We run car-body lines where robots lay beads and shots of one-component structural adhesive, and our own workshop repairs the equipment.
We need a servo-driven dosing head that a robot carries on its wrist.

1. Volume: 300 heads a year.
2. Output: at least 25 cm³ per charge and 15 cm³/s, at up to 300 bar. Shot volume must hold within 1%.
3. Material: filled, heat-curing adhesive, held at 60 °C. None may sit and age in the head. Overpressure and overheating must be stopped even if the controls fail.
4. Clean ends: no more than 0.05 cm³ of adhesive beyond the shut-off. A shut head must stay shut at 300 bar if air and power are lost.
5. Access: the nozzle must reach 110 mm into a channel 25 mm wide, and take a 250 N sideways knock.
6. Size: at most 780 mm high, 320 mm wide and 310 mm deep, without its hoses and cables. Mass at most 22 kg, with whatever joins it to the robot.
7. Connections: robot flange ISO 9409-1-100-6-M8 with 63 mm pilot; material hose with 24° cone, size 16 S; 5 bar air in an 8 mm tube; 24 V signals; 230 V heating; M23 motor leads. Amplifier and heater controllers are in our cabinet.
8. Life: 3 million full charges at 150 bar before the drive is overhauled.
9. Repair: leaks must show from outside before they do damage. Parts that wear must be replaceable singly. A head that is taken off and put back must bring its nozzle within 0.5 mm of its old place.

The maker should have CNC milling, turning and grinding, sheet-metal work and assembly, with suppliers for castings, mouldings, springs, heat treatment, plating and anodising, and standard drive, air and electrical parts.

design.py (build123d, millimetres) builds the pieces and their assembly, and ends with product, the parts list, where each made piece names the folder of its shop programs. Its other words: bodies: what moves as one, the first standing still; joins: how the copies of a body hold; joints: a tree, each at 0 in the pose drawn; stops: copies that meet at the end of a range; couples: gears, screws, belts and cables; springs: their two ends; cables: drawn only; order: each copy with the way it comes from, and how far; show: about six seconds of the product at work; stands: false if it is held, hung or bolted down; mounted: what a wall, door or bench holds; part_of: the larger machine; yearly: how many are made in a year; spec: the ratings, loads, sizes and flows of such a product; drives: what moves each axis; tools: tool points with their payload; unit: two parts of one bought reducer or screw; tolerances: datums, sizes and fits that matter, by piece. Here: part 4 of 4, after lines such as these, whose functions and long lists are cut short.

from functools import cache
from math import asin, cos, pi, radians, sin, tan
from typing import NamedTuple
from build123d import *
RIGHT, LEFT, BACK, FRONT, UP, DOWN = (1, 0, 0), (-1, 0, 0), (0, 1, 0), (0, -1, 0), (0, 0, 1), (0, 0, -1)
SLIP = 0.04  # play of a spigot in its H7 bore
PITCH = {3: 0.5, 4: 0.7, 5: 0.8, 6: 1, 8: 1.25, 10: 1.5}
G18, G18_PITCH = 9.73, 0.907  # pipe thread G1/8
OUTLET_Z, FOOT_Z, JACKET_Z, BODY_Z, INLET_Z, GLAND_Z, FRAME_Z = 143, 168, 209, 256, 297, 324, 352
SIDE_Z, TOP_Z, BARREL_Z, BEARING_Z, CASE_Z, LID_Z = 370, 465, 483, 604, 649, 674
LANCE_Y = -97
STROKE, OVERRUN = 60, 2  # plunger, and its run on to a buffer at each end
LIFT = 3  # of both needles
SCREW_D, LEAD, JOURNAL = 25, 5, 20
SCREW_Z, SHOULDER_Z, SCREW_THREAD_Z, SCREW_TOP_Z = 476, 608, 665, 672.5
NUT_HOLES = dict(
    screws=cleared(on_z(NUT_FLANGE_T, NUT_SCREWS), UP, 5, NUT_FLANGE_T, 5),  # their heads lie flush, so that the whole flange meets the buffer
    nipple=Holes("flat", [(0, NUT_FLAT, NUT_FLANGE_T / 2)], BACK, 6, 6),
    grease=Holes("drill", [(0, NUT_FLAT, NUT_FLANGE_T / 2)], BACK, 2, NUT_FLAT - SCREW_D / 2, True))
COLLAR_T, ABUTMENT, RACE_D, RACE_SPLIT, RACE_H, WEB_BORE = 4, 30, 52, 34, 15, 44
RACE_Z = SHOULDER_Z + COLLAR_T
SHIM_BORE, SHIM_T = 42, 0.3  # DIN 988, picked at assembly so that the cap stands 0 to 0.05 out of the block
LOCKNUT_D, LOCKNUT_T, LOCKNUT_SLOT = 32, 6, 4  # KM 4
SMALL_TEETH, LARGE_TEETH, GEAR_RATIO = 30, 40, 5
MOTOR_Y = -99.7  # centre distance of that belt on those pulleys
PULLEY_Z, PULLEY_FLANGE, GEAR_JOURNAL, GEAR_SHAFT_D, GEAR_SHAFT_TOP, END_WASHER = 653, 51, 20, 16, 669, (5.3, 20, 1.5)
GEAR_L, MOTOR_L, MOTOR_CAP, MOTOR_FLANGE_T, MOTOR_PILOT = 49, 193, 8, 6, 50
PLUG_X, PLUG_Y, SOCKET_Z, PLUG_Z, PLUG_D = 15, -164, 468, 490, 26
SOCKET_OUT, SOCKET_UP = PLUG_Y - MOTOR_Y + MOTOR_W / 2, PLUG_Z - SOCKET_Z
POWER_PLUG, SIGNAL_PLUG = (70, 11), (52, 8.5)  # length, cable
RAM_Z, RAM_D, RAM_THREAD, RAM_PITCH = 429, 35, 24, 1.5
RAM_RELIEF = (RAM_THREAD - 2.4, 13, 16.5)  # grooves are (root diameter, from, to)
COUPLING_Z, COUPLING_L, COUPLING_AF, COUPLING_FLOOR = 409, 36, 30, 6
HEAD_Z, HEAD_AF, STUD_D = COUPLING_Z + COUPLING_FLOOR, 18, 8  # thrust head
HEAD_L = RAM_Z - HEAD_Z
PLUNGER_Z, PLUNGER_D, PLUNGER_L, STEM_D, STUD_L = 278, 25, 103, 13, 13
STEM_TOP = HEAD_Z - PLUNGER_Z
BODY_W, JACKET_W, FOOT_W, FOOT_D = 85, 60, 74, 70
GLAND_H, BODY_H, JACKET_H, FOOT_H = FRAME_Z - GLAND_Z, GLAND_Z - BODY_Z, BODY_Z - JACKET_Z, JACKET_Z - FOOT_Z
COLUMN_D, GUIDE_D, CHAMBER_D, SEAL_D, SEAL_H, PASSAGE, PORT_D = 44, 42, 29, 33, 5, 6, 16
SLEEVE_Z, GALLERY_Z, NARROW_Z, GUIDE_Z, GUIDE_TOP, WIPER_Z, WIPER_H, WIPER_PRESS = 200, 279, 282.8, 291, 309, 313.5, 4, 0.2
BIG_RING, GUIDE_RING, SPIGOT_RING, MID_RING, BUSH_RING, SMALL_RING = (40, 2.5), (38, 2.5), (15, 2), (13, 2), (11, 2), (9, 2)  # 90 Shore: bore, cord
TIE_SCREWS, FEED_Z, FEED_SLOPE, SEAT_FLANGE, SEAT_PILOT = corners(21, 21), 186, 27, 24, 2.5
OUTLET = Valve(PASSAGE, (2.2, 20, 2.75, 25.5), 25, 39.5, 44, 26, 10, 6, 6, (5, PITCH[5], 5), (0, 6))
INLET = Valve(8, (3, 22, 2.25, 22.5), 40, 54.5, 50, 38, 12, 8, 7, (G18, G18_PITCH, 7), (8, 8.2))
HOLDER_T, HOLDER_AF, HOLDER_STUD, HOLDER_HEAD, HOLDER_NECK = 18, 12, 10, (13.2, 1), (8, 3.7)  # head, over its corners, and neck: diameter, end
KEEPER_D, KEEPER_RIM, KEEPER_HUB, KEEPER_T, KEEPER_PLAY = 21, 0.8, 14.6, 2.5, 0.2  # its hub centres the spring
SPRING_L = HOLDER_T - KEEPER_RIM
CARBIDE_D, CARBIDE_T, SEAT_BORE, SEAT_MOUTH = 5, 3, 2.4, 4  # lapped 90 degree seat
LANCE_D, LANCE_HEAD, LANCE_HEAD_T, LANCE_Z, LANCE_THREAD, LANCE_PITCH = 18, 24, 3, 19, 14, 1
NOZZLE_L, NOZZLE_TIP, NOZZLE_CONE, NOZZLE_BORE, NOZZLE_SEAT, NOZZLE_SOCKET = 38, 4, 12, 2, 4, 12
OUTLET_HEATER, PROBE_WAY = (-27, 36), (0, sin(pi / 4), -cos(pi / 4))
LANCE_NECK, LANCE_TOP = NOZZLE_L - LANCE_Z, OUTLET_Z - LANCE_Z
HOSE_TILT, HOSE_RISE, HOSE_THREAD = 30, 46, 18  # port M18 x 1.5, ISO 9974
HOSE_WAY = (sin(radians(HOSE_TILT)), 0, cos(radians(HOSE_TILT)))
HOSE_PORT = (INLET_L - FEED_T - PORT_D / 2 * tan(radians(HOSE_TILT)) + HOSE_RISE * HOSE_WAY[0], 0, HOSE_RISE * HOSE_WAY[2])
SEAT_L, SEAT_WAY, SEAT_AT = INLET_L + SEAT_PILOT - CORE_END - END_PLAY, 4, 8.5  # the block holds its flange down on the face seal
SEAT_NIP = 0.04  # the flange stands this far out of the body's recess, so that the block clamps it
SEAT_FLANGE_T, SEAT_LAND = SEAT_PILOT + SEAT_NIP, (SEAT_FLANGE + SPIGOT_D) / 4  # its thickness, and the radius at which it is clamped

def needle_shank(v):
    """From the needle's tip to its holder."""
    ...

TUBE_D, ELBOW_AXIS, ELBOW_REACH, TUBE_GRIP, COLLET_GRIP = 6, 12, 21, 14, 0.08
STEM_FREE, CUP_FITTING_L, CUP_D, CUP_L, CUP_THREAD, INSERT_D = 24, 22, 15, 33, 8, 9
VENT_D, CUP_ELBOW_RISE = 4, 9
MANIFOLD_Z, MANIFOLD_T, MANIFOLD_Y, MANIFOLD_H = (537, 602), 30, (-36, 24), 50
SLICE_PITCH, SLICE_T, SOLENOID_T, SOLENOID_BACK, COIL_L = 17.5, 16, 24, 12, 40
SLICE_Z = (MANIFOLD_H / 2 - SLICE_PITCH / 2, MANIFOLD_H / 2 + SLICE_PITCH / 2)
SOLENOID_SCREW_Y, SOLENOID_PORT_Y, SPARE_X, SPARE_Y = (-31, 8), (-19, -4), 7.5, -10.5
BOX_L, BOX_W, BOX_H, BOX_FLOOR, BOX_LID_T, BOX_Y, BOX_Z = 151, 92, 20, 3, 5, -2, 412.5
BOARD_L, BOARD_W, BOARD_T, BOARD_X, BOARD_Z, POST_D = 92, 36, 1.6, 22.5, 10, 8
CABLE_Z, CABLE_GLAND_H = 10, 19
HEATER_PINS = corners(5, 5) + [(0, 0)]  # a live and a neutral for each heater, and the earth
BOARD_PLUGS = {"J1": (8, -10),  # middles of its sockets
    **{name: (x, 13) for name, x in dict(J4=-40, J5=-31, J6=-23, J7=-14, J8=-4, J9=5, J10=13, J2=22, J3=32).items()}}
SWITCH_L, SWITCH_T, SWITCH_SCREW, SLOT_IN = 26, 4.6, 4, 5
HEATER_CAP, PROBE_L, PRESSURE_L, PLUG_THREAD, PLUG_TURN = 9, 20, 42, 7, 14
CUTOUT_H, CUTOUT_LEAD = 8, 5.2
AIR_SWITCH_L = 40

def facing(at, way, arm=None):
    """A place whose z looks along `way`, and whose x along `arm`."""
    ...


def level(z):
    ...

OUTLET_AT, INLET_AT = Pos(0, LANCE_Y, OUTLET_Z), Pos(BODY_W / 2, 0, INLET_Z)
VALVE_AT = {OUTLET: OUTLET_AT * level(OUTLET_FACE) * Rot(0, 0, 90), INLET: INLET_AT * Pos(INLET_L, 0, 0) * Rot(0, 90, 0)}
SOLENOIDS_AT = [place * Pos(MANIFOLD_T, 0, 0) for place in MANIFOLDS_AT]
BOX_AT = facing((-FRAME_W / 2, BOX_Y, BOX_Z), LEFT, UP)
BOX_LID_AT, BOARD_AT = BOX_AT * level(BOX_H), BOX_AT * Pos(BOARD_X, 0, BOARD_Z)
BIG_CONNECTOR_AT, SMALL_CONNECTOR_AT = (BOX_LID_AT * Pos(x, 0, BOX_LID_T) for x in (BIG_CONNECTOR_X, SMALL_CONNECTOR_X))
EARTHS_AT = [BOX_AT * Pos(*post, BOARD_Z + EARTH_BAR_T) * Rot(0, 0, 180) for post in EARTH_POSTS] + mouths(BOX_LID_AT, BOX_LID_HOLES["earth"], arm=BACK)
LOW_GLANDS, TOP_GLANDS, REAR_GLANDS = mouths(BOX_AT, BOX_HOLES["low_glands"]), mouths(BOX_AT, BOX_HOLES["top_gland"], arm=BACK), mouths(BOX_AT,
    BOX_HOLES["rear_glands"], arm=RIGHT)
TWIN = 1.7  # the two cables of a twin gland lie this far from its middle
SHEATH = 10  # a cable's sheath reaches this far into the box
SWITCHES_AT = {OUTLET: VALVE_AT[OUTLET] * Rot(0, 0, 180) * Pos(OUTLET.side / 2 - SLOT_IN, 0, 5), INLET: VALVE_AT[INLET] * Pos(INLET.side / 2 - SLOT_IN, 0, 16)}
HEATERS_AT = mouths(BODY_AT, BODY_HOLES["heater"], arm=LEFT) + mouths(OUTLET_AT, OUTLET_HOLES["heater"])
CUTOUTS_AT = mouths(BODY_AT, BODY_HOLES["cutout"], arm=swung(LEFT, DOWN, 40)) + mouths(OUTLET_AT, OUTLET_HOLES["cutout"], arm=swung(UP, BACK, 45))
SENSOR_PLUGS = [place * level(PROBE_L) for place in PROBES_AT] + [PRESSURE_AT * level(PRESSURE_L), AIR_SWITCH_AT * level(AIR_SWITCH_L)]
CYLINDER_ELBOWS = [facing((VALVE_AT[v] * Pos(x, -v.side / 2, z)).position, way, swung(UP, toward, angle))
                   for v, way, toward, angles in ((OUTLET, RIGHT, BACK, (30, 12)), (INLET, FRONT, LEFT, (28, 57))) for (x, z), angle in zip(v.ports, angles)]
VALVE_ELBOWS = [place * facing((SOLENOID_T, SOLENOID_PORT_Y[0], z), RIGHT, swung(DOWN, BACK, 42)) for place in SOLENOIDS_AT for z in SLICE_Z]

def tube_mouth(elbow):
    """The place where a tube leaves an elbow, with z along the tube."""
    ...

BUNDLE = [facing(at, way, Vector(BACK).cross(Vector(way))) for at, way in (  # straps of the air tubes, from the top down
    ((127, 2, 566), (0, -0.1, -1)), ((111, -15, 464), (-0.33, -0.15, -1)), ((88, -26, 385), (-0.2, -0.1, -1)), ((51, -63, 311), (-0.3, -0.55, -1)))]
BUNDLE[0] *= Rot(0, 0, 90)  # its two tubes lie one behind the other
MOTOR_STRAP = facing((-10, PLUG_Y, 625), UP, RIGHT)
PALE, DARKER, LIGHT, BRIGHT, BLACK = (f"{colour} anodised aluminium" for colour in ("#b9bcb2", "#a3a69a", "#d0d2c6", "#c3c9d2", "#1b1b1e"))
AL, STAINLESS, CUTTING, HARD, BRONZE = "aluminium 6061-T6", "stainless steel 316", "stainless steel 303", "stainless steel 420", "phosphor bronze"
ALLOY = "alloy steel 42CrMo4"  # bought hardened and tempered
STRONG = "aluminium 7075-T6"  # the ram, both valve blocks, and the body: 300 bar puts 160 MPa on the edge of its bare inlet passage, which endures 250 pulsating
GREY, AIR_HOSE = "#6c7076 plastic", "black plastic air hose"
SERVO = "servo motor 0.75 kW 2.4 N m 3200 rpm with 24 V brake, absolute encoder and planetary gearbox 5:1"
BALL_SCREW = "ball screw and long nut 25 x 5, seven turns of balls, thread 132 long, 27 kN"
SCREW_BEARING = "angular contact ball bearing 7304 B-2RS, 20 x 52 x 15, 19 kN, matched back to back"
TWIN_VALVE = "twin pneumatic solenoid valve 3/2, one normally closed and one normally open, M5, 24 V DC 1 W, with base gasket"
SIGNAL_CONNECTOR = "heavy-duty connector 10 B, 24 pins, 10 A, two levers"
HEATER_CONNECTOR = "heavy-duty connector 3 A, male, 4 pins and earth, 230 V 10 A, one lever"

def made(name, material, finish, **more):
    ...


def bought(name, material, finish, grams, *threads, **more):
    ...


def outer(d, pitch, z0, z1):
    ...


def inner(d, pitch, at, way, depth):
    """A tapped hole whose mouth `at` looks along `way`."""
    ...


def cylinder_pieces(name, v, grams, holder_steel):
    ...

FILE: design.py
# The robot shakes the head: screws are of class 10.9 with a locking patch; coupling nut, thrust head and needle holders get thread locker.
SCREWS = {
    "ISO4762 M8x100": ["Tie screw"], "ISO4762 M8x55": ["Gland screw"], "ISO4762 M8x25": ["Frame screw", "Adapter screw"],
    "ISO4762 M6x12": ["Pane screw"], "ISO4762 M6x16": ["Back screw"], "ISO4762 M6x25": ["Barrel screw"],
    "ISO4762 M6x50": ["Bearing block screw"],
    "ISO4762 M5x16": ["Case screw", "Valve plate screw", "Nut screw", "Cylinder screw"], "ISO4762 M5x20": ["Cylinder plate screw"],
    "ISO4762 M5x70": ["Outlet screw"], "ISO4762 M5x120": ["Inlet screw"], "ISO4762 M4x16": ["Slider screw", "Flange screw"],
    "ISO4762 M4x35": ["Manifold screw"],
    "ISO4762 M3x25": ["Solenoid screw"], "ISO7380 M3x8": ["Cover screw", "Lid screw", "Heater connector screw"],
    "ISO7380 M3x6": ["Board screw"], "ISO7380 M3x12": ["Box lid screw"], "ISO7089 M8": ["Column washer", "Adapter washer"],
    "ISO7380 M4x6": ["Lid earth screw"], "ISO7380 M4x8": ["Signal connector screw", "Earth screw"],
    "ISO7380 M5x10": ["Pulley screw"], "ISO7380 M5x12": ["Box screw"],
    "ISO4026 M4x6": ["Heater screw"], "ISO4026 M3x4": ["Switch screw"], "ISO7089 M5": ["Case washer"], "ISO7089 M6": ["Pane washer"],
    "ISO2338 6x16": ["Frame dowel", "Adapter dowel"], "ISO2338 5x16": ["Barrel dowel", "Column dowel"], "ISO2338 4x12": ["Outlet dowel"]}

PIECES = {
    **made("Body", STRONG, DARKER), **made("Gland", AL, PALE), **made("Jacket", AL, DARKER), **made("Foot", AL, PALE),
    **made("Sleeve", STAINLESS, "stainless steel"), **made("Guide bush", BRONZE, "bronze"),
    **made("Plunger", HARD, "ground steel", threads=[outer(STUD_D, PITCH[STUD_D], STEM_TOP, STEM_TOP + STUD_L)]),
    **made("Coupling nut", CUTTING, "stainless steel", threads=[inner(RAM_THREAD, RAM_PITCH, (0, 0, COUPLING_L), UP, 19)]),
    **made("Thrust head", ALLOY, "blackened steel", threads=[inner(STUD_D, PITCH[STUD_D], (0, 0, HEAD_L), UP, HEAD_L)]),
    **made("Bottom plate", AL, PALE), **made("Top plate", AL, PALE), **made("Side plate", AL, DARKER), **made("Back plate", AL, PALE),
    **made("Pane", "PC", "clear"), **made("Adapter plate", AL, BRIGHT),
    **made("Ram", STRONG, "#8a8c88 anodised aluminium", threads=[outer(RAM_THREAD, RAM_PITCH, 0, RAM_RELIEF[2])]),
    **made("Slider", BRONZE, "bronze"), **made("Guide flange", AL, PALE), **made("Buffer", "rubber NBR", "black rubber"),
    **made("Barrel", AL, BLACK), **made("Bearing block", AL, BLACK), **made("Bearing cap", AL, "aluminium"), **made("Belt case", AL, BLACK),
    **made("Slot cover", "aluminium 5052-H32", BLACK), **made("Belt lid", "aluminium 5052-H32", BLACK), **made("Thrust collar", ALLOY, "steel"),
    **made("Outlet block", STRONG, LIGHT), **made("Cylinder plate", AL, PALE), **made("Inlet block", STRONG, DARKER),
    **made("Inlet seat", STAINLESS, "stainless steel"), **made("Spring keeper", ALLOY, "blackened steel"),
    **made("Lance", STAINLESS, "stainless steel", threads=[outer(LANCE_THREAD, LANCE_PITCH, 9, LANCE_NECK)]),
    **made("Lance collar", ALLOY, "nickel"),
    **made("Nozzle", HARD, "stainless steel", threads=[inner(LANCE_THREAD, LANCE_PITCH, (0, 0, NOZZLE_L), UP, 11)]), **made("Needle guide", BRONZE, "bronze"),
    **made("Closing spring", "spring steel", "steel"), **made("Inlet spring", "spring steel", "steel"),
    **made("Oil cup", "PA12", "#e4e6e8 plastic"), **made("Oil stem", "PA12", "#e4e6e8 plastic"),
    **made("Valve plate", AL, BRIGHT), **made("Manifold", AL, BRIGHT), **made("Junction box", AL, BLACK),
    **made("Box lid", "aluminium 5052-H32", BLACK), **made("Board", "FR4", "green"), **made("Earth bar", "brass C260", "brass"),
    **cylinder_pieces("Outlet", OUTLET, (143, 24), (CUTTING, "stainless steel")),
    **cylinder_pieces("Inlet", INLET, (290, 55), (ALLOY, "blackened steel")),

    **{name: {"bought": size, "finish": "steel" if "dowel" in name else "zinc steel"} for size, names in SCREWS.items() for name in names},
    "Collar screw": {"bought": "ISO4762 M4x16", "finish": "blackened steel"}, "Motor screw": {"bought": "ISO4762 M5x12", "finish": "#c8a040 zinc steel"},
    "Robot screw": {"bought": "ISO4762 M8x25", "finish": "zinc steel", "hosted": True},
    **{name: {"bought": f"ORING {bore}x{cord}", "material": "rubber FKM"}
        for name, (bore, cord) in (("Column O-ring", BIG_RING), ("Guide O-ring", GUIDE_RING), ("Spigot O-ring", SPIGOT_RING), ("Port O-ring", MID_RING),
            ("Bush O-ring", BUSH_RING), ("Small O-ring", SMALL_RING))},
    "Valve seat": bought("lapped carbide valve seat 5 x 3, bore 2.4, ground outside to h5", "tungsten carbide", "grey steel", 0.6),
    "Burst plug": bought("screw-in rupture disc M10 x 1, flush, 380 bar at 60 C, with sealing ring", "stainless steel", "stainless steel", 12,
        outer(10, 1, 0, -7.5)),
    "Grease nipple": bought("funnel grease nipple M6, DIN 3405 A", "steel", "zinc steel", 1.5, outer(6, PITCH[6], 0, -4.5)),
    "Grease plug": bought("screw plug M10 x 1, DIN 906", "steel", "zinc steel", 4, outer(10, 1, 0, -8)),
    "Plunger seal": bought("spring-loaded PTFE lip seal 25 x 33 x 5, 400 bar", "PTFE", "#d8d0b8 plastic", 3),
    "Needle pin": bought("slotted spring pin ISO 8752 1.5 x 8, heavy duty, 1.58 kN", "spring steel", "oiled spring steel", 0.066, flexible=True),
    "Wiper": bought("press-in wiper seal 25 x 33 x 4", "rubber FKM", "black rubber", 2),  # its rim is a skin of rubber on a steel ring
    "Oil plug": bought("screw plug M8 x 1, DIN 906", "steel", "zinc steel", 2.5, outer(8, 1, 0, -8)),
    "Spare plug": bought("screw plug M8 x 1, DIN 906", "steel", "zinc steel", 2.5, outer(8, 1, 0, -8)),
    "Gallery plug": bought("screw plug G1/8, DIN 906", "steel", "zinc steel", 3.5, outer(G18, G18_PITCH, 0, -7.5)),

    "Ball screw": bought(BALL_SCREW, "bearing steel", "bright steel", 620, outer(JOURNAL, 1, SCREW_THREAD_Z - SCREW_Z - 1, SCREW_TOP_Z - SCREW_Z)),
    "Ball nut": bought(BALL_SCREW, "bearing steel", "grey steel", 465, inner(6, PITCH[6], NUT_HOLES["nipple"].at[0], BACK, NUT_HOLES["nipple"].depth)),
    "Ram bush": bought("wrapped composite bush 35 x 39 x 15", "mild steel strip with sintered bronze and PTFE lining", "tin-plated steel", 26),
    "Bearing inner ring": bought(SCREW_BEARING, "bearing steel 100Cr6", "ground steel", 52),
    "Bearing outer ring": bought(SCREW_BEARING, "bearing steel 100Cr6", "ground steel", 91),
    "Bearing shim": bought(f"shim ring DIN 988 {SHIM_BORE} x {RACE_D} x {SHIM_T}, thickness picked at assembly", "steel", "steel", 1.7),
    "Lock nut": bought("slotted lock nut KM 4, M20 x 1", "steel", "blackened steel", 20, inner(JOURNAL, 1, (0, 0, LOCKNUT_T), UP, LOCKNUT_T)),
    "Tab washer": bought("tab washer MB 4, DIN 5406", "steel", "steel", 3.5),  # its tab is bent after fitting
    "Screw key": bought("parallel key DIN 6885 A 6 x 6 x 20", "steel C45", "steel", 5.3),
    "Gear key": bought("parallel key DIN 6885 A 5 x 5 x 14", "steel C45", "steel", 2.5),
    # both pulleys are stock sizes, which their supplier bores and recesses to order
    "Large pulley": bought("timing pulley AT5, 40 teeth, 16 mm belt, bore 20, keyway", "aluminium", "aluminium", 108),
    "Small pulley": bought("timing pulley AT5, 30 teeth, 16 mm belt, flanged, bore 16, keyway", "aluminium", "aluminium", 72),
    "Belt": bought("high-power polyurethane timing belt AT5 with steel cords, 16 wide, endless, 375 long, 75 teeth", "TPU", "black rubber", 21),
    "Pulley washer": bought("shaft end washer 5.3 x 20 x 1.5", "steel", "zinc steel", 3.4),
    "Gear case": bought(SERVO, "aluminium", "black paint", 450),
    "Gear shaft": bought(SERVO, "steel", "steel", 350, inner(5, PITCH[5], (0, 0, GEAR_SHAFT_TOP - CASE_Z), UP, 12)),
    "Motor case": bought(SERVO, "aluminium", "black paint", 600),
    "Motor rotor": bought(SERVO, "steel", "steel", 520),
    "Motor stator": bought(SERVO, "electrical steel", "copper", 950),
    "Motor brake": bought(SERVO, "steel", "blackened steel", 300),
    "Motor encoder": bought(SERVO, "aluminium", "black plastic", 50),
    "Motor socket": bought(SERVO, "zinc", "black paint", 45, {**outer(23, 1, 0, 0), "from": [0, SOCKET_OUT, SOCKET_UP], "to": [0, SOCKET_OUT, SOCKET_UP + 10]}),
    "Power plug": bought("motor plug M23, 8 pins, 630 V 30 A", "brass", "nickel", 110, inner(23, 1, (0, 0, 0), DOWN, 10)),
    "Feedback plug": bought("signal plug M23, 17 pins", "brass", "nickel", 85, inner(23, 1, (0, 0, 0), DOWN, 10)),

    "Hose elbow": bought("adjustable 45 degree elbow M18 x 1.5 to 24 degree cone 16 S, 400 bar", "steel", "#77777a zinc steel", 230,
        outer(HOSE_THREAD, 1.5, 0, -12)),
    "Elbow": bought("all-metal swivel push-in elbow M5 for 6 mm tube, 16 bar", "brass", "nickel", 9, outer(5, PITCH[5], 0, -4)),
    "Inlet elbow": bought("all-metal swivel push-in elbow G1/8 for 6 mm tube, 16 bar", "brass", "nickel", 14, outer(G18, G18_PITCH, 0, -6.8)),
    "Supply elbow": bought("all-metal swivel push-in elbow G1/8 for 8 mm tube, 16 bar", "brass", "nickel", 20, outer(G18, G18_PITCH, 0, -6.8)),
    "Cup fitting": bought("push-in fitting M8, 6 mm tube, with sealing ring", "brass", "nickel", 13, outer(CUP_THREAD, PITCH[CUP_THREAD], 0, CUP_THREAD)),
    "Cup elbow": bought("swivel lubrication elbow M8 x 1 to stud M8, with sealing rings", "brass", "nickel", 17, outer(8, 1, 0, -7),
        {**outer(CUP_THREAD, PITCH[CUP_THREAD], 0, 0), "from": [CUP_ELBOW_RISE, 0, ELBOW_AXIS], "to": [CUP_ELBOW_RISE + CUP_THREAD, 0, ELBOW_AXIS]}),
    "Cup vent": bought("press-in vent plug 4 mm with oil-repellent membrane, tight to 0.3 bar", "PA6", "#b8babd plastic", 0.1),
    "Cup insert": {"bought": "INSERT M8x8"},
    "Link fitting": bought("push-in fitting G1/8, 6 mm tube, inside hexagon", "brass", "nickel", 6, outer(G18, G18_PITCH, 0, -7)),
    "Link tube": bought("polyamide air tube 6 x 4, cut to 25", "PA12", "black plastic", 0.4),
    "Silencer": bought("air silencer G1/8", "HDPE", "#dfe1e4 plastic", 4, outer(G18, G18_PITCH, 0, -6)),
    "Port cap": bought("blanking plug M5", "brass", "nickel", 3, outer(5, PITCH[5], 0, -4)),
    "Solenoid valve": bought(TWIN_VALVE, "aluminium", "#c4c8cc paint", 85,
        *[inner(5, PITCH[5], (SOLENOID_T, y, z), RIGHT, 5) for y in SOLENOID_PORT_Y for z in SLICE_Z]),
    "Solenoid coil": bought(TWIN_VALVE, "PA6-GF30", "black plastic", 45),
    "Override button": bought(TWIN_VALVE, "acetal (POM)", "#2f86d0 plastic", 0.3),

    "Signal connector": bought(SIGNAL_CONNECTOR, "aluminium", "#9a9ea2 paint", 90), "Signal insert": bought(SIGNAL_CONNECTOR, "PC", "#b9bab4 plastic", 45),
    "Signal lever": bought(SIGNAL_CONNECTOR, "steel", "zinc steel", 18),
    "Heater connector": bought(HEATER_CONNECTOR, "zinc", "#9a9ea2 paint", 25), "Heater insert": bought(HEATER_CONNECTOR, "PC", "#b9bab4 plastic", 14),
    "Heater lever": bought(HEATER_CONNECTOR, "steel", "zinc steel", 10),
    "Earth terminal": bought("ring terminal M4, 1.5 mm2", "copper", "tin", 0.8),
    "Earth washer": bought("toothed lock washer DIN 6797 A M4", "spring steel", "zinc steel", 0.15),
    "Lid cord": bought("sponge cord ring 2 mm, EPDM, 435 long", "foam", "black rubber", 0.7),
    "Cable gland": bought("brass cable gland M12 x 1.5, cable 3 to 6.5", "brass", "nickel", 12, outer(12, 1.5, 0, -6)),
    "Twin gland": bought("brass cable gland M12 x 1.5, insert for two cables of 3", "brass", "nickel", 12, outer(12, 1.5, 0, -6)),
    "Body heater": bought("high-density cartridge heater 8 x 60, 230 V 315 W, angled exit, with earth lead", "stainless steel 304", "stainless steel", 16),
    "Outlet heater": bought("high-density cartridge heater 8 x 40, 230 V 200 W, with earth lead", "stainless steel 304", "black plastic", 12),
    "Thermal cut-out": bought("screw-in bimetal thermal cut-out M4, opens at 85 C, 250 V 2.5 A, insulated", "aluminium", "aluminium", 3, outer(4, PITCH[4], 0, -5)),
    "Temperature probe": bought("screw-in temperature sensor Pt100, M8 x 1", "stainless steel", "stainless steel", 18, outer(8, 1, 0, -8),
        outer(12, 1, PROBE_L, PROBE_L + PLUG_THREAD)),
    "Pressure sensor": bought("flush pressure sensor 0 to 400 bar, 24 V, 4 to 20 mA, M14 x 1.5", "stainless steel", "stainless steel", 90,
                              outer(14, 1.5, 0, -10), outer(12, 1, PRESSURE_L, PRESSURE_L + PLUG_THREAD)),
    "Air switch": bought("air pressure switch G1/8, opens below 4 bar, 24 V, M12 plug", "brass", "nickel", 60, outer(G18, G18_PITCH, 0, -7),
        outer(12, 1, AIR_SWITCH_L, AIR_SWITCH_L + PLUG_THREAD)),
    "Sensor plug": bought("angled sensor plug M12, 4 pins", "TPU", "black plastic", 10, inner(12, 1, (0, 0, 0), DOWN, PLUG_THREAD)),
    "Cylinder switch": bought("magnetic cylinder switch for a T-groove, 24 V PNP", "PA6", "black plastic", 4,
        inner(3, PITCH[3], (SWITCH_T, 0, SWITCH_SCREW), RIGHT, SWITCH_T)),
    **{name: bought("hook-and-loop cable strap", "fabric", "black fabric", 2, flexible=True) for name in ("Bundle strap", "Tube strap", "Cable strap")},
}


def all_of(name, *numbers):
    """The names of copies: those numbered, or from 1 to a count."""
    return [f"{name}-{k}" for k in (numbers if len(numbers) > 1 else range(1, numbers[0] + 1))]


def one(*names):
    return [name if name[-1].isdigit() or name[0] == "@" else f"{name}-1" for name in names]


def put(names, way=None, travel=0):
    names = one(names) if isinstance(names, str) else names
    return {"put": names, **({"from": list(way), "travel": travel} if way else {})}


def aside(name, steps, way, travel):
    """A group is built aside, then put."""
    return [{"group": name, "steps": steps}, put([f"@{name}"], way, travel)]


def wound(names):
    return {"put": names, "in_place": "wound"}


def valve_insides(name, way, k):
    """Needle bush and core, each with its O-ring and lip seal, go in from the seat's side."""
    back = -Vector(way)
    return [step for n, (piece, ring) in enumerate((("bush", "Bush"), ("core", "Port")), 1) for step in aside(f"{name} {piece}".lower(), [
        put(f"{name} {piece}"), put(f"{ring} O-ring-{k}", back, 8), put(f"{name} seal-{n}", back, 5)], way, 45)]


def valve_drive(name, v, k, coil, across):
    """The needle is pinned in its holder, which is tightened in the rod; the spring follows, and is pressed back for its keeper."""
    place = Plane(VALVE_AT[v])
    way = -place.z_dir
    return [*aside(f"{name} needle".lower(), [put(f"{name} holder"), put(f"{name} needle", way, 10), put(f"Needle pin-{k}", across, 12)], way, 14),
            put(coil, way, round(needle_shank(v)) + 22),
            {"put": [f"Spring keeper-{k}"], "path": [list(way * -(HOLDER_HEAD[1] + 0.1)), list(place.x_dir * -KEEPER_D)]}]


def cup_steps(k):
    return [put(f"Oil cup-{k}"), put(f"Cup insert-{k}", DOWN, 10), put(f"Cup vent-{k}", UP, 5)]


def manifold_steps(k):
    ports = [[put("Gallery plug-1", UP, 10), put("Link fitting-1", UP, 10), put("Silencer-1", DOWN, 10), put("Supply elbow", DOWN, 10)],
             [put("Gallery plug-2", DOWN, 10), put("Link fitting-2", DOWN, 10), put("Air switch", UP, 10), put("Silencer-2", UP, 10)]][k - 1]
    return [put(f"Manifold-{k}"), put(all_of("Spare plug", 2 * k - 1, 2 * k), FRONT, 10), *ports]


def solenoid_steps(k):
    pair, four = (2 * k - 1, 2 * k), range(4 * k - 3, 4 * k + 1)
    return [put([f"Solenoid valve-{k}", f"Solenoid coil-{k}", *all_of("Override button", *pair)], RIGHT, 10), put(all_of("Solenoid screw", *four), RIGHT, 32),
            put(all_of("Port cap", *pair), RIGHT, 8), put(all_of("Elbow", 5 + 2 * k, 6 + 2 * k), RIGHT, 8)]

ORDER = [
    put("Body"), put("Oil plug", LEFT, 10), put("Cup elbow", BACK, 10), put("Column dowel-2", DOWN, 12), put("Column dowel-3", UP, 12),
    *aside("sleeve", [put("Sleeve"), put("Column O-ring", UP, 24), put("Guide O-ring-1", UP, 10), put("Port O-ring-3", DOWN, 10),
        put("Plunger seal-1", UP, 8)], DOWN, 40),
    put("Jacket", DOWN, 60), *aside("foot", [put("Foot"), put("Column dowel-1", UP, 12), put("Burst plug", DOWN, 18)], DOWN, 15),
    put(all_of("Column washer", 4), DOWN, 14), put(all_of("Tie screw", 4), DOWN, 112),
    *aside("guide bush", [put("Guide bush"), put("Guide O-ring-2", UP, 10), put("Plunger seal-2", UP, 8)], UP, 40),
    *aside("gland", [put("Gland"), put("Wiper", UP, 45)], UP, 20),
    *aside("bottom plate", [put("Bottom plate"), put("Column dowel-4", DOWN, 12), put(all_of("Frame dowel", 2), UP, 12)], UP, 12),
    put(all_of("Column washer", 5, 6, 7, 8), UP, 14), put(all_of("Gland screw", 4), UP, 66),
    put("Plunger", UP, 100), put("Coupling nut", UP, 25), put("Thrust head", UP, 35),
    put(all_of("Side plate", 2), UP, 15), put(all_of("Frame screw", 4), DOWN, 36),
    *aside("drive", [
        put("Ram"), put(one("Ball screw", "Ball nut"), UP, 118), put(all_of("Nut screw", 6), UP, 25), put("Grease nipple", BACK, 7),
        put("Thrust collar", UP, 70),
        *aside("bearing block", [
            put("Bearing block"), *[put([f"Bearing inner ring-{k}", f"Bearing outer ring-{k}"], DOWN, 42) for k in (2, 1)],
            put("Bearing shim", DOWN, 12), put("Bearing cap", DOWN, 12), put("Buffer-2", DOWN, 6)], UP, 75),
        *aside("barrel", [put("Barrel"), put(all_of("Barrel dowel", 1, 2), DOWN, 12), put(all_of("Barrel dowel", 3, 4), UP, 12)], DOWN, 190),
        put(all_of("Bearing block screw", 4), UP, 62), put("Grease plug", BACK, 10),
        *[step for k, way in ((1, FRONT), (2, BACK)) for step in (
            put(f"Slider-{k}", way, 20), put(all_of("Slider screw", 2 * k - 1, 2 * k), way, 26), put(f"Slot cover-{k}", way, 5),
            put(all_of("Cover screw", *range(4 * k - 3, 4 * k + 1)), way, 10))],
        *aside("top plate", [
            put("Top plate"), put("Buffer-1", UP, 6), put(all_of("Frame dowel", 3, 4), DOWN, 12),
            *aside("guide flange", [put("Guide flange"), put("Ram bush", UP, 22)], DOWN, 12), put(all_of("Flange screw", 4), DOWN, 22)], DOWN, 60),
        put(all_of("Barrel screw", 4), DOWN, 34)], UP, 40),
    put(all_of("Frame screw", 5, 6, 7, 8), UP, 36),
    put("Back plate", BACK, 15), put(all_of("Back screw", 4), BACK, 25),
    {"put": ["Screw key-1"], "path": [[5, 0, 0], [0, 0, 32]]},
    *aside("motor", [
        put(one("Gear case", "Gear shaft", "Motor case", "Motor rotor", "Motor stator", "Motor brake", "Motor encoder") + all_of("Motor socket", 2)),
        put("Gear key", RIGHT, 6), put("Belt case", UP, 25), put(all_of("Motor screw", 4), DOWN, 18)], UP, 28),
    put(all_of("Case washer", 4), UP, 22), put(all_of("Case screw", 4), UP, 38),
    put("Large pulley", UP, 35), put("Tab washer", UP, 12), put("Lock nut", UP, 12),
    *aside("belt", [put("Small pulley"), {"put": ["Belt-1"], "path": [[0, MOTOR_Y + 15, 0], [0, 0, 25]]}], UP, 22),
    put("Pulley washer", UP, 8), put("Pulley screw", UP, 15),
    put("Belt lid", UP, 5), put(all_of("Lid screw", 4), UP, 10), put(one("Power plug", "Feedback plug"), UP, 12),
    put("Valve plate", RIGHT, 15), put(all_of("Valve plate screw", 4), RIGHT, 24),
    *aside("manifolds", [*manifold_steps(1), put("Link tube", UP, 12), *aside("upper manifold", manifold_steps(2), UP, 12)], RIGHT, 40),
    put(all_of("Manifold screw", 4), RIGHT, 42), *solenoid_steps(1), *solenoid_steps(2),
    *aside("inlet valve", [
        put("Inlet block"), *valve_insides("Inlet", LEFT, 2),
        *aside("inlet seat", [put("Inlet seat"), put("Valve seat-2", RIGHT, 10), put("Spigot O-ring-2", RIGHT, 10), put("Small O-ring-2", LEFT, 4)], LEFT, 16),
        put("Hose elbow", HOSE_WAY, 15), put("Burst plug-2", DOWN, 24)], RIGHT, 25),
    *aside("inlet drive", [put(one("Inlet cylinder", "Inlet piston")), *valve_drive("Inlet", INLET, 2, "Inlet spring", FRONT),
        put("Cylinder switch-2", RIGHT, 36), put("Switch screw-2", DOWN, 6)], RIGHT, 58),
    put(all_of("Inlet screw", 4), RIGHT, 130),
    put(all_of("Outlet dowel", 2), FRONT, 8), put("Small O-ring-3", FRONT, 4),
    *aside("outlet valve", [
        put("Outlet block"), *valve_insides("Outlet", DOWN, 1),
        *aside("lance", [put("Lance"), put("Spigot O-ring-1", UP, 8), put("Small O-ring-1", DOWN, 8)], DOWN, 12),
        put("Lance collar", DOWN, 130), put(all_of("Collar screw", 4), DOWN, 18),
        *aside("outlet drive", [
            put(one("Outlet cylinder", "Outlet piston")), *valve_drive("Outlet", OUTLET, 1, "Closing spring", RIGHT), put("Cylinder plate", DOWN, 200),
            put(all_of("Cylinder screw", 4), DOWN, 24), put("Cylinder switch-1", UP, 40), put("Switch screw-1", FRONT, 6)], UP, 205),
        put(all_of("Cylinder plate screw", 4), UP, 22),
        *aside("nozzle", [put("Nozzle"), put("Valve seat-1", UP, 36), put("Needle guide", UP, 25)], DOWN, 36),
        put("Outlet heater", UP, 38), put("Heater screw-2", LEFT, 8), put("Thermal cut-out-2", PROBE_WAY, 8),
        put("Temperature probe-2", PROBE_WAY, 20)], FRONT, 30),
    put(all_of("Outlet screw", 4), BACK, 82), put("Body heater", DOWN, 62), put("Heater screw-1", BACK, 9),
    put("Thermal cut-out-1", BACK, 8), put(one("Temperature probe-1", "Pressure sensor"), BACK, 35),
    put(all_of("Sensor plug", 1, 3), BACK, 9), put("Sensor plug-2", PROBE_WAY, 9), put("Sensor plug-4", UP, 9),
    *aside("junction box", [put("Junction box"), put(all_of("Cable gland", 3), DOWN, 8), put("Twin gland-1", UP, 8),
        put(all_of("Twin gland", 2, 3, 4), BACK, 8)], LEFT, 10),
    put(all_of("Box screw", 4), LEFT, 32), put("Board", LEFT, 16), put(all_of("Board screw", 4), LEFT, 22),
    put("Earth bar", LEFT, 14), put(all_of("Earth terminal", 4), LEFT, 14), put(all_of("Earth washer", 4), LEFT, 14), put(all_of("Earth screw", 4), LEFT, 20),
    put("Lid cord", LEFT, 4),
    *aside("box lid", [
        put("Box lid"), put(one("Signal connector", "Signal insert") + all_of("Signal lever", 2), LEFT, 5), put(all_of("Signal connector screw", 4), LEFT, 10),
        put(one("Heater connector", "Heater insert", "Heater lever"), LEFT, 5), put(all_of("Heater connector screw", 2), LEFT, 10),
        put("Earth terminal-5", RIGHT, 6), put("Earth washer-5", RIGHT, 6), put("Lid earth screw", RIGHT, 10)], LEFT, 10),
    put(all_of("Box lid screw", 4), LEFT, 14),
    put(all_of("Elbow", 1, 5, 6), RIGHT, 6), put("Elbow-2", LEFT, 6), put(one("Elbow-3") + all_of("Inlet elbow", 2), FRONT, 9), put("Elbow-4", BACK, 6),
    *[step for k, way in enumerate((FRONT, FRONT, FRONT, BACK), 1) for step in (
        {"group": f"cup {k}", "steps": [*cup_steps(k), put(f"Cup fitting-{k}", DOWN, 10), put(f"Oil stem-{k}", DOWN, 16)]},
        {"put": [f"@cup {k}"], "path": [[0, 0, 16], list(Vector(way) * 80)]})],
    *aside("cup 5", cup_steps(5), UP, 10),
    put(all_of("Adapter dowel", 2), BACK, 10), *aside("adapter", [put("Adapter plate"), put(all_of("Robot screw", 6), FRONT, 36)], BACK, 12),
    put(all_of("Adapter washer", 4), FRONT, 100), put(all_of("Adapter screw", 4), FRONT, 125),
    {"put": ["Pane-1"], "path": [[0, -1, 0], [-150, 0, 0]]}, put(all_of("Pane washer", 4), FRONT, 4), put(all_of("Pane screw", 1, 2), FRONT, 40),
    *[{"put": [f"Pane screw-{k}"], "path": [[0, -13, 0], [x, -10, 0]]} for k, x in ((3, -30), (4, 30))],  # beside the motor
    wound(all_of("Bundle strap", 2) + all_of("Tube strap", 2) + one("Cable strap")),
]


def cable(d, finish, *way):
    """A line through points, and through places whose z it follows; between them it takes the smoothest course."""
    at = [p.position if isinstance(p, Location) else Vector(p) for p in way]
    ahead = [(b - a).normalized() for a, b in zip(at, at[1:])]
    through = []
    for k, p in enumerate(way):
        course = (ahead[max(k - 1, 0)] + ahead[min(k, len(ahead) - 1)]).normalized()
        if isinstance(p, Location):
            axis = Plane(p).z_dir
            course = axis if axis.dot(course) > 0 else -axis
        through.append(["head", [round(c, 2) for c in at[k]], [round(c, 3) for c in course]])
    return {"d": d, "finish": finish, "through": through}


def along(place, *heights, x=0, y=0):
    return [place * Pos(x, y, z) for z in heights]


def air_tube(k, inlet, *way):
    """From a valve's elbow to a cylinder's."""
    return cable(TUBE_D, AIR_HOSE, *along(tube_mouth(VALVE_ELBOWS[k]), -TUBE_GRIP, 0), *way, *along(tube_mouth(CYLINDER_ELBOWS[inlet]), 0, -TUBE_GRIP))


def strapped(k, x, y=0):
    return along(BUNDLE[k], -10, 10, x=x * (TUBE_D / 2 + 0.1), y=y * (TUBE_D / 2 + 0.1))


def boxed(*points):
    return [(BOX_AT * Pos(*p)).position for p in points]


def socket(name, way):
    """The mouth of a socket on the board; its pins lie along x."""
    return BOARD_AT * facing((*BOARD_PLUGS[name], BOARD_T + 2.5), way, Vector(UP).cross(Vector(way)) if way != UP else RIGHT) * level(4)


def heater_pin(k):
    x, y = HEATER_PINS[k]
    return along(SMALL_CONNECTOR_AT, -BOX_LID_T, 4, x=x, y=y)


def earth_lead(k):
    return along(EARTHS_AT[k] * facing((7, 0, 2.2), RIGHT), 2, 8)


def cutout_lead(k):
    return along(CUTOUTS_AT[k] * facing((0, 0, CUTOUT_LEAD), RIGHT), 1, 5)


def plug_lead(k):
    return along(SENSOR_PLUGS[k] * facing((0, 0, PLUG_TURN), RIGHT), 8, 14)


def gland(place, x=0):
    """From outside into the box."""
    return along(place, CABLE_GLAND_H, -SHEATH, x=x)


def sheath_end(place, x=0):
    return place * Pos(x, 0, -SHEATH)


def cores(start, name, way, colours, *points):
    """The cores of one cable, from the end of its sheath to the pins of a socket."""
    spread = [k - (len(colours) - 1) / 2 for k in range(len(colours))]
    return [cable(1, f"{colour} plastic", Pos(-k, 0, 0) * start, *boxed(*[(x, y, CABLE_Z + k) for x, y in points]), socket(name, way) * Pos(2 * k, 0, 0))
            for k, colour in zip(spread, colours)]


def socket_x(name):
    return BOARD_X + BOARD_PLUGS[name][0]


TWO_CORES, THREE_CORES, EARTH = ("red", "white"), ("brown", "black", "blue"), "#9cc020 plastic"

# Supplies, all from the cabinet, where the amplifier, the heater controllers and the safety relay are:
# - motor, 3 x 230 V, 4.2 A rated and 12.6 A peak, and its brake, 24 V 0.4 A: servo amplifier, orange cable, power plug (30 A)
# - encoder, 5 V 0.1 A: the amplifier's feedback input, green cable, feedback plug; it is multi-turn absolute, and after a change of
#   belt or motor it is zeroed by creeping onto the upper buffer at a tenth of the torque
# - 24 V 0.5 A: signal connector, J1, fuse on the board; J2 and J3 feed the four valve coils from controller outputs (1 W each),
#   J4 the pressure sensor (4 to 20 mA input), J5 and J6 the Pt100s (heater controllers), J7 and J8 the cylinder switches (digital inputs),
#   J9 and J10 the blocks' thermal cut-outs, which lie in series with the coil of the heaters' contactor (20 mA)
# - 230 V 2.3 A: 4 A breaker with residual-current trip, that contactor, two solid-state relays, heater connector, a three-core cable to each
#   heater, on the screw terminals of the connector's insert. The earth bar joins the supply's earth to box, lid and both heaters, whose
#   sheaths earth the blocks through their bare bores and set screws
# - air switch, 24 V: safety relay, by its own cable; below 4 bar it acts like the cell's stop button
# - the cell's stop button takes the amplifier's torque off, drops the brake and cuts the coils' 24 V; the normally open valves then shut both
#   needles by air. Without air, the springs keep them shut at 300 bar
# The leads are drawn well through their glands on the bench, get their plugs, and are drawn back. Heaters and sensors come off the wet
# end at their set screws and plugs, with the box shut.
CABLES = [
    cable(POWER_PLUG[1], "#f07820 plastic", *along(Pos(-PLUG_X, PLUG_Y, PLUG_Z + POWER_PLUG[0]), -19, 0), *along(MOTOR_STRAP, -8, 8, x=-4.8),
        (-13, PLUG_Y, 655), (-10.5, PLUG_Y, 669)),
    cable(SIGNAL_PLUG[1], "#2f9a4a plastic", *along(Pos(PLUG_X, PLUG_Y, PLUG_Z + SIGNAL_PLUG[0]), -19, 0), *along(MOTOR_STRAP, -8, 8, x=5.6),
        (-2.5, PLUG_Y, 655), (0, PLUG_Y, 669)),
    air_tube(3, 3, (123, 7, 598), *strapped(0, 1), *strapped(1, -1, -1), *strapped(2, -1, -1), (96, -34, 350)),
    air_tube(2, 2, *strapped(0, -1), *strapped(1, 1, -1), *strapped(2, 1, -1), (89, -37, 345)),
    air_tube(1, 1, (120, 7, 525), *strapped(1, -1, 1), *strapped(2, -1, 1), (79, -25, 358), (66, -35, 345), (57, -48, 329), *strapped(3, -1), (38, -86, 278)),
    air_tube(0, 0, *strapped(1, 1, 1), *strapped(2, 1, 1), (73, -26, 362), (59, -35, 346), (51, -48, 331), *strapped(3, 1), (36, -78, 268)),
    cable(4.5, "black rubber", *along(HEATERS_AT[1], 7, 5 + HEATER_CAP), (-44, -60, 234), (-65, -43, 278), *gland(LOW_GLANDS[0])),
    cable(6, "#8c98a8 plastic", *along(HEATERS_AT[0] * facing((0, 0, HEATER_CAP / 2), RIGHT), 0, 9), (-12, 43, 243), (-44, 36, 238), (-66, 13, 276),
        *gland(LOW_GLANDS[1])),
    cable(4, GREY, *plug_lead(2), (-18, 84, 236), (-58, 50, 276), *gland(LOW_GLANDS[2])),
    cable(4, GREY, *plug_lead(3), (36, 0, 712), (24, 0, 728)),  # to the cabinet
    cable(3, GREY, *plug_lead(0), (-52, 85, 296), (-71.5, 75, 338), *gland(REAR_GLANDS[0], -TWIN)),
    cable(3, GREY, *plug_lead(1), (22, 0, 158), (8, 32, 160), (-22, 50, 174), (-48, 64, 240), (-70, 80, 336), *gland(REAR_GLANDS[0], TWIN)),
    cable(3, GREY, *along(SWITCHES_AT[OUTLET], SWITCH_L, SWITCH_L + 11, x=2.5), (12, -108, 256), (22, -86, 251), (8, -56, 246), (-32, -34, 248),
        (-40, 30, 248), (-53, 62, 262),
          (-75, 80, 356), *gland(REAR_GLANDS[1], -TWIN)),
    cable(3, GREY, SWITCHES_AT[INLET] * Pos(2.5, 0, 0), (102, 2, 264), (74, 24, 264), (46, 58, 264), (0, 66, 264), (-48, 72, 296), (-78, 84, 356),
        *gland(REAR_GLANDS[1], TWIN)),
    cable(3, GREY, *cutout_lead(0), (0, 61, 282), (-30, 66, 292), (-58, 90, 330), (-68, 92, 378), *gland(REAR_GLANDS[2], -TWIN)),
    cable(3, GREY, *cutout_lead(1), (-15, -32, 162), (-22, 4, 162), (-30, 44, 167), (-54, 68, 240), (-76, 90, 330), (-74, 94, 380), *gland(REAR_GLANDS[2], TWIN)),
    *[cable(3, "black plastic", *along(place * facing((SOLENOID_T / 2, SOLENOID_BACK + COIL_L, MANIFOLD_H / 2), BACK), 0, 8), (74, 71, z - 2),
        (10, 62, z - 20), (-56, 46, 532 + 4 * x),
            *gland(TOP_GLANDS[0], x * TWIN)) for place, z, x in zip(SOLENOIDS_AT, (562, 622), (1, -1))],
    # each core to the lid lies in a loop, so that the lid lifts off with its connectors
    *[cable(1.6, f"{colour} plastic", sheath_end(LOW_GLANDS[k]), *boxed(*loop), *heater_pin(pin)) for k, colour, pin, loop in (
        (0, "brown", 2, [(-57, -33, 7), (-47, -32, 4.5), (-44, -23, 4.5), (-51, -16, 4.5), (-59, -13, 8), (-56, -7, 14)]),
        (0, "blue", 3, [(-57, -31, 9), (-49, -30, 6.5), (-46, -24, 6.5), (-52, -19, 7.5), (-57, -15, 13), (-51, -10, 17.5)]),
        (1, "brown", 1, [(-58, -3, 7), (-49, -8, 4.5), (-43, -1, 4.5), (-48, 8, 4.5), (-56, 9, 8), (-57, 7, 14)]),
        (1, "blue", 0, [(-58, -1, 9), (-51, -5, 6.5), (-45, 0, 6.5), (-50, 6, 7), (-56, 9, 12), (-51, 9, 17.5)]))],
    cable(1.6, EARTH, *earth_lead(0), sheath_end(LOW_GLANDS[0])),
    cable(2.2, EARTH, *earth_lead(1), *boxed((-57, -21, 12), (-65, -16, 10), (-65, -9, 13), (-59, -9, 17)), *earth_lead(4)[::-1]),
    cable(2.2, EARTH, *earth_lead(2), *boxed((-57, -10, 12), (-64, -7, 16), (-61, -1, 17.5), (-54, 0, 17)), *heater_pin(4)),
    cable(1.6, EARTH, *earth_lead(3), sheath_end(LOW_GLANDS[1])),
    *cores(sheath_end(LOW_GLANDS[2]), "J4", BACK, THREE_CORES, (-54, 23), (socket_x("J4") - 8, 23)),
    *[wire for k, (name, colours, start) in enumerate((("J5", TWO_CORES, -49), ("J6", TWO_CORES, -47), ("J7", THREE_CORES, -31), ("J8", THREE_CORES, -29),
        ("J9", TWO_CORES, -13), ("J10", TWO_CORES, -11)))
      for wire in cores(sheath_end(REAR_GLANDS[k // 2], (-TWIN, TWIN)[k % 2]), name, BACK, colours, (start, 24.5 + 1.2 * k), (socket_x(name) - 8, 24.5 + 1.2 * k))],
    *[wire for name, x in (("J2", TWIN), ("J3", -TWIN)) for wire in cores(sheath_end(TOP_GLANDS[0], x), name, BACK, THREE_CORES, (socket_x(name) + 5, 27 + x))],
    cable(1, GREY, socket("J1", UP), *boxed((34, -10, 24), (46, -9, 22), (55, -7, 16), (63, -5, 13.5), (66, -4, 16), (62, -3, 18.5), (50, 0, 20), (36, 0, 23)),
          BIG_CONNECTOR_AT * level(4)),  # a ribbon of 14 cores, with a loop so that the lid lifts
]

product = {
    "name": "Servo dosing head",
    "yearly": 300,
    "pieces": PIECES,
    "bodies": {
        "head": one("Body"),
        "ram": one("Ram", "Ball nut", "Grease nipple", "Plunger", "Coupling nut", "Thrust head") + all_of("Nut screw", 6) + all_of("Slider", 2)
            + all_of("Slider screw", 4),
        "screw": one("Ball screw", "Thrust collar", "Screw key", "Large pulley", "Tab washer", "Lock nut") + all_of("Bearing inner ring", 2),
        "gear shaft": one("Gear shaft", "Gear key", "Small pulley", "Pulley washer", "Pulley screw"),
        "rotor": one("Motor rotor"),
        "inlet needle": one("Inlet piston", "Inlet holder", "Inlet needle", "Needle pin-2", "Spring keeper-2"),
        "outlet needle": one("Outlet piston", "Outlet holder", "Outlet needle", "Needle pin-1", "Spring keeper-1")},
    "joins": [
        *[[dowel, "Bottom plate-1", "press"] for dowel in all_of("Frame dowel", 2) + one("Adapter dowel-1")],
        *[[dowel, "Top plate-1", "press"] for dowel in all_of("Frame dowel", 3, 4) + one("Adapter dowel-2")],
        *[[dowel, "Barrel-1", "press"] for dowel in all_of("Barrel dowel", 4)], *[[dowel, "Foot-1", "press"] for dowel in all_of("Outlet dowel", 2)],
        *[[dowel, f"{part}-1", "press"] for dowel, part in zip(all_of("Column dowel", 4), ("Foot", "Body", "Body", "Bottom plate"))],
        ["Valve seat-1", "Nozzle-1", "press"], ["Valve seat-2", "Inlet seat-1", "press"],
        ["Ram bush-1", "Guide flange-1", "press"], ["Wiper-1", "Gland-1", "press"],
        ["Buffer-1", "Top plate-1", "glue"], ["Buffer-2", "Bearing cap-1", "glue"],
        # the levers swing stiffly on their pins
        *[[f"{name} lever-{k}", f"{name} connector-1", "press"] for name, k in (("Signal", 1), ("Signal", 2), ("Heater", 1))],
        ["Needle pin-1", "Outlet holder-1", "press"], ["Needle pin-2", "Inlet holder-1", "press"],
        *[[f"Cup insert-{k}", f"Oil cup-{k}", "press"] for k in range(1, 6)],  # knurled, and melted in hot
        *[[f"Cup vent-{k}", f"Oil cup-{k}", "press"] for k in range(1, 6)],
        *[[ring, "Ball screw-1", "press"] for ring in all_of("Bearing inner ring", 2)],
        # the tubes are held by the toothed collets of their push-in fittings
        *[[f"Oil stem-{k}", f"{fitting}-{k}", "press"] for k in range(1, 5) for fitting in ("Elbow", "Cup fitting")],
        *[["Link tube-1", fitting, "press"] for fitting in all_of("Link fitting", 2)]],
    "joints": [
        {"name": "dose", "type": "slide", "on": "head", "moves": "ram", "at": [0, 0, RAM_Z], "axis": DOWN, "range": [-OVERRUN, STROKE + OVERRUN]},
        {"name": "screw", "type": "hinge", "on": "head", "moves": "screw", "at": [0, 0, RACE_Z + RACE_H], "axis": UP},
        {"name": "gear shaft", "type": "hinge", "on": "head", "moves": "gear shaft", "at": [0, MOTOR_Y, CASE_Z], "axis": UP},
        {"name": "rotor", "type": "hinge", "on": "head", "moves": "rotor", "at": [0, MOTOR_Y, CASE_Z - GEAR_L], "axis": UP},
        {"name": "inlet", "type": "slide", "on": "head", "moves": "inlet needle", "at": list(VALVE_AT[INLET].position), "axis": RIGHT, "range": [0, LIFT]},
        {"name": "outlet", "type": "slide", "on": "head", "moves": "outlet needle", "at": list(VALVE_AT[OUTLET].position), "axis": UP, "range": [0, LIFT]}],
    "stops": [
        {"joint": "dose", "at": -OVERRUN, "between": ["Ball nut-1", "Buffer-2"]}, {"joint": "dose", "at": STROKE + OVERRUN, "between": ["Ram-1", "Buffer-1"]},
        {"joint": "inlet", "at": 0, "between": ["Inlet needle-1", "Valve seat-2"]},
        {"joint": "inlet", "at": LIFT, "between": ["Inlet piston-1", "Inlet cylinder-1"]},
        {"joint": "outlet", "at": 0, "between": ["Outlet needle-1", "Valve seat-1"]},
        {"joint": "outlet", "at": LIFT, "between": ["Outlet piston-1", "Outlet cylinder-1"]}],
    "couples": [
        {"follows": "screw", "drive": "dose", "ratio": 360 / LEAD, "between": ["Ball screw-1", "Ball nut-1"], "unit": True},
        {"follows": "gear shaft", "drive": "screw", "between": ["Small pulley-1", "Large pulley-1"], "belt": "Belt-1", "ratio": LARGE_TEETH / SMALL_TEETH},
        {"follows": "rotor", "drive": "gear shaft", "ratio": GEAR_RATIO, "between": ["Motor rotor-1", "Gear shaft-1"], "unit": True}],
    "springs": [{"copy": copy, "from": ["head", list(VALVE_AT[v].position)], "to": [body, list((VALVE_AT[v] * level(-SPRING_L)).position)]}
                for copy, v, body in (("Closing spring-1", OUTLET, "outlet needle"), ("Inlet spring-1", INLET, "inlet needle"))],
    "cables": CABLES,
    "drives": [
        # the amplifier limits the motor to 2.1 N m, which is 300 bar; half of that is the steady load of belt and screw
        {"joint": "dose", "by": ["Motor stator-1", "Motor rotor-1"], "rated": 7400, "peak": 14700, "speed": 37, "brake": True},
        {"joint": "inlet", "by": ["Inlet cylinder-1", "Inlet piston-1"], "rated": 570, "peak": 628, "speed": 100},  # at 5 bar
        {"joint": "outlet", "by": ["Outlet cylinder-1", "Outlet piston-1"], "rated": 205, "peak": 245, "speed": 100}],
    "tools": [{"on": "Nozzle-1", "at": [0, LANCE_Y, 0], "payload_kg": 0.04}],  # one charge of adhesive
    "order": ORDER,
    "show": [{"move": {"outlet": LIFT}, "seconds": 0.3}, {"move": {"dose": STROKE}, "seconds": 3, "steady": True}, {"move": {"outlet": 0}, "seconds": 0.3},
             {"move": {"inlet": LIFT}, "seconds": 0.3}, {"move": {"dose": 0}, "seconds": 2}, {"move": {"inlet": 0}, "seconds": 0.3}],
    "stands": False,
    "mounted": ["Adapter plate-1"],
    "part_of": "dispensing robot",
    "tolerances": {
        "Body": {"datums": [[(GUIDE_D + BODY_W) / 4, 0, BODY_H], [GUIDE_D / 2, 0, GUIDE_TOP - BODY_Z], [BODY_W / 2, 0, BODY_H / 4]],
                 "features": [{"at": [BODY_W / 2 - depth, y, INLET_Z - BODY_Z], "place": SEAT_NIP / 2}
                              for depth, y in ((0, SEAT_FLANGE), (SEAT_PILOT, SEAT_LAND))]},
        "Inlet seat": {"datums": [[SEAT_LAND, 0, 0], [(SEAT_FLANGE - SLIP) / 2, 0, SEAT_FLANGE_T / 2]],
                       "features": [*[{"at": [SEAT_LAND, 0, z], "place": SEAT_NIP / 2} for z in (0, SEAT_FLANGE_T)],
                                    {"at": [0, 0, SEAT_AT + CARBIDE_T / 2], "size": "H7"}]}},
    "spec": {
        "grams": 16910,  # an estimate: 16 kg for the head, and its adapter plate
        "mates": [["Adapter plate-1", "PCD 100"]],
        "volts": 230, "watts": 1270, "hot": {"Body heater-1": 60, "Outlet heater-1": 60},  # the blocks' set point for structural adhesive
        "loads": [*[{"in": copy, "bar": 300} for copy in one("Sleeve", "Body", "Lance")], {"joint": "dose", "newtons": 14700},
                  {"on": "Nozzle-1", "newtons": 250, "way": list(RIGHT), "at": [0, LANCE_Y, NOZZLE_CONE]}],
        "flows": [
            {"of": "adhesive", "bar": 300, "in": list((INLET_AT * Pos(HOSE_PORT)).position), "out": [0, 0, 240], "open": {"inlet": LIFT},
                "shut": {"inlet": 0}, "bore": 1},
            {"of": "adhesive", "bar": 300, "in": [0, 0, 240], "out": [0, LANCE_Y, 1], "open": {"outlet": LIFT}, "shut": {"outlet": 0}, "bore": 1}]},
}
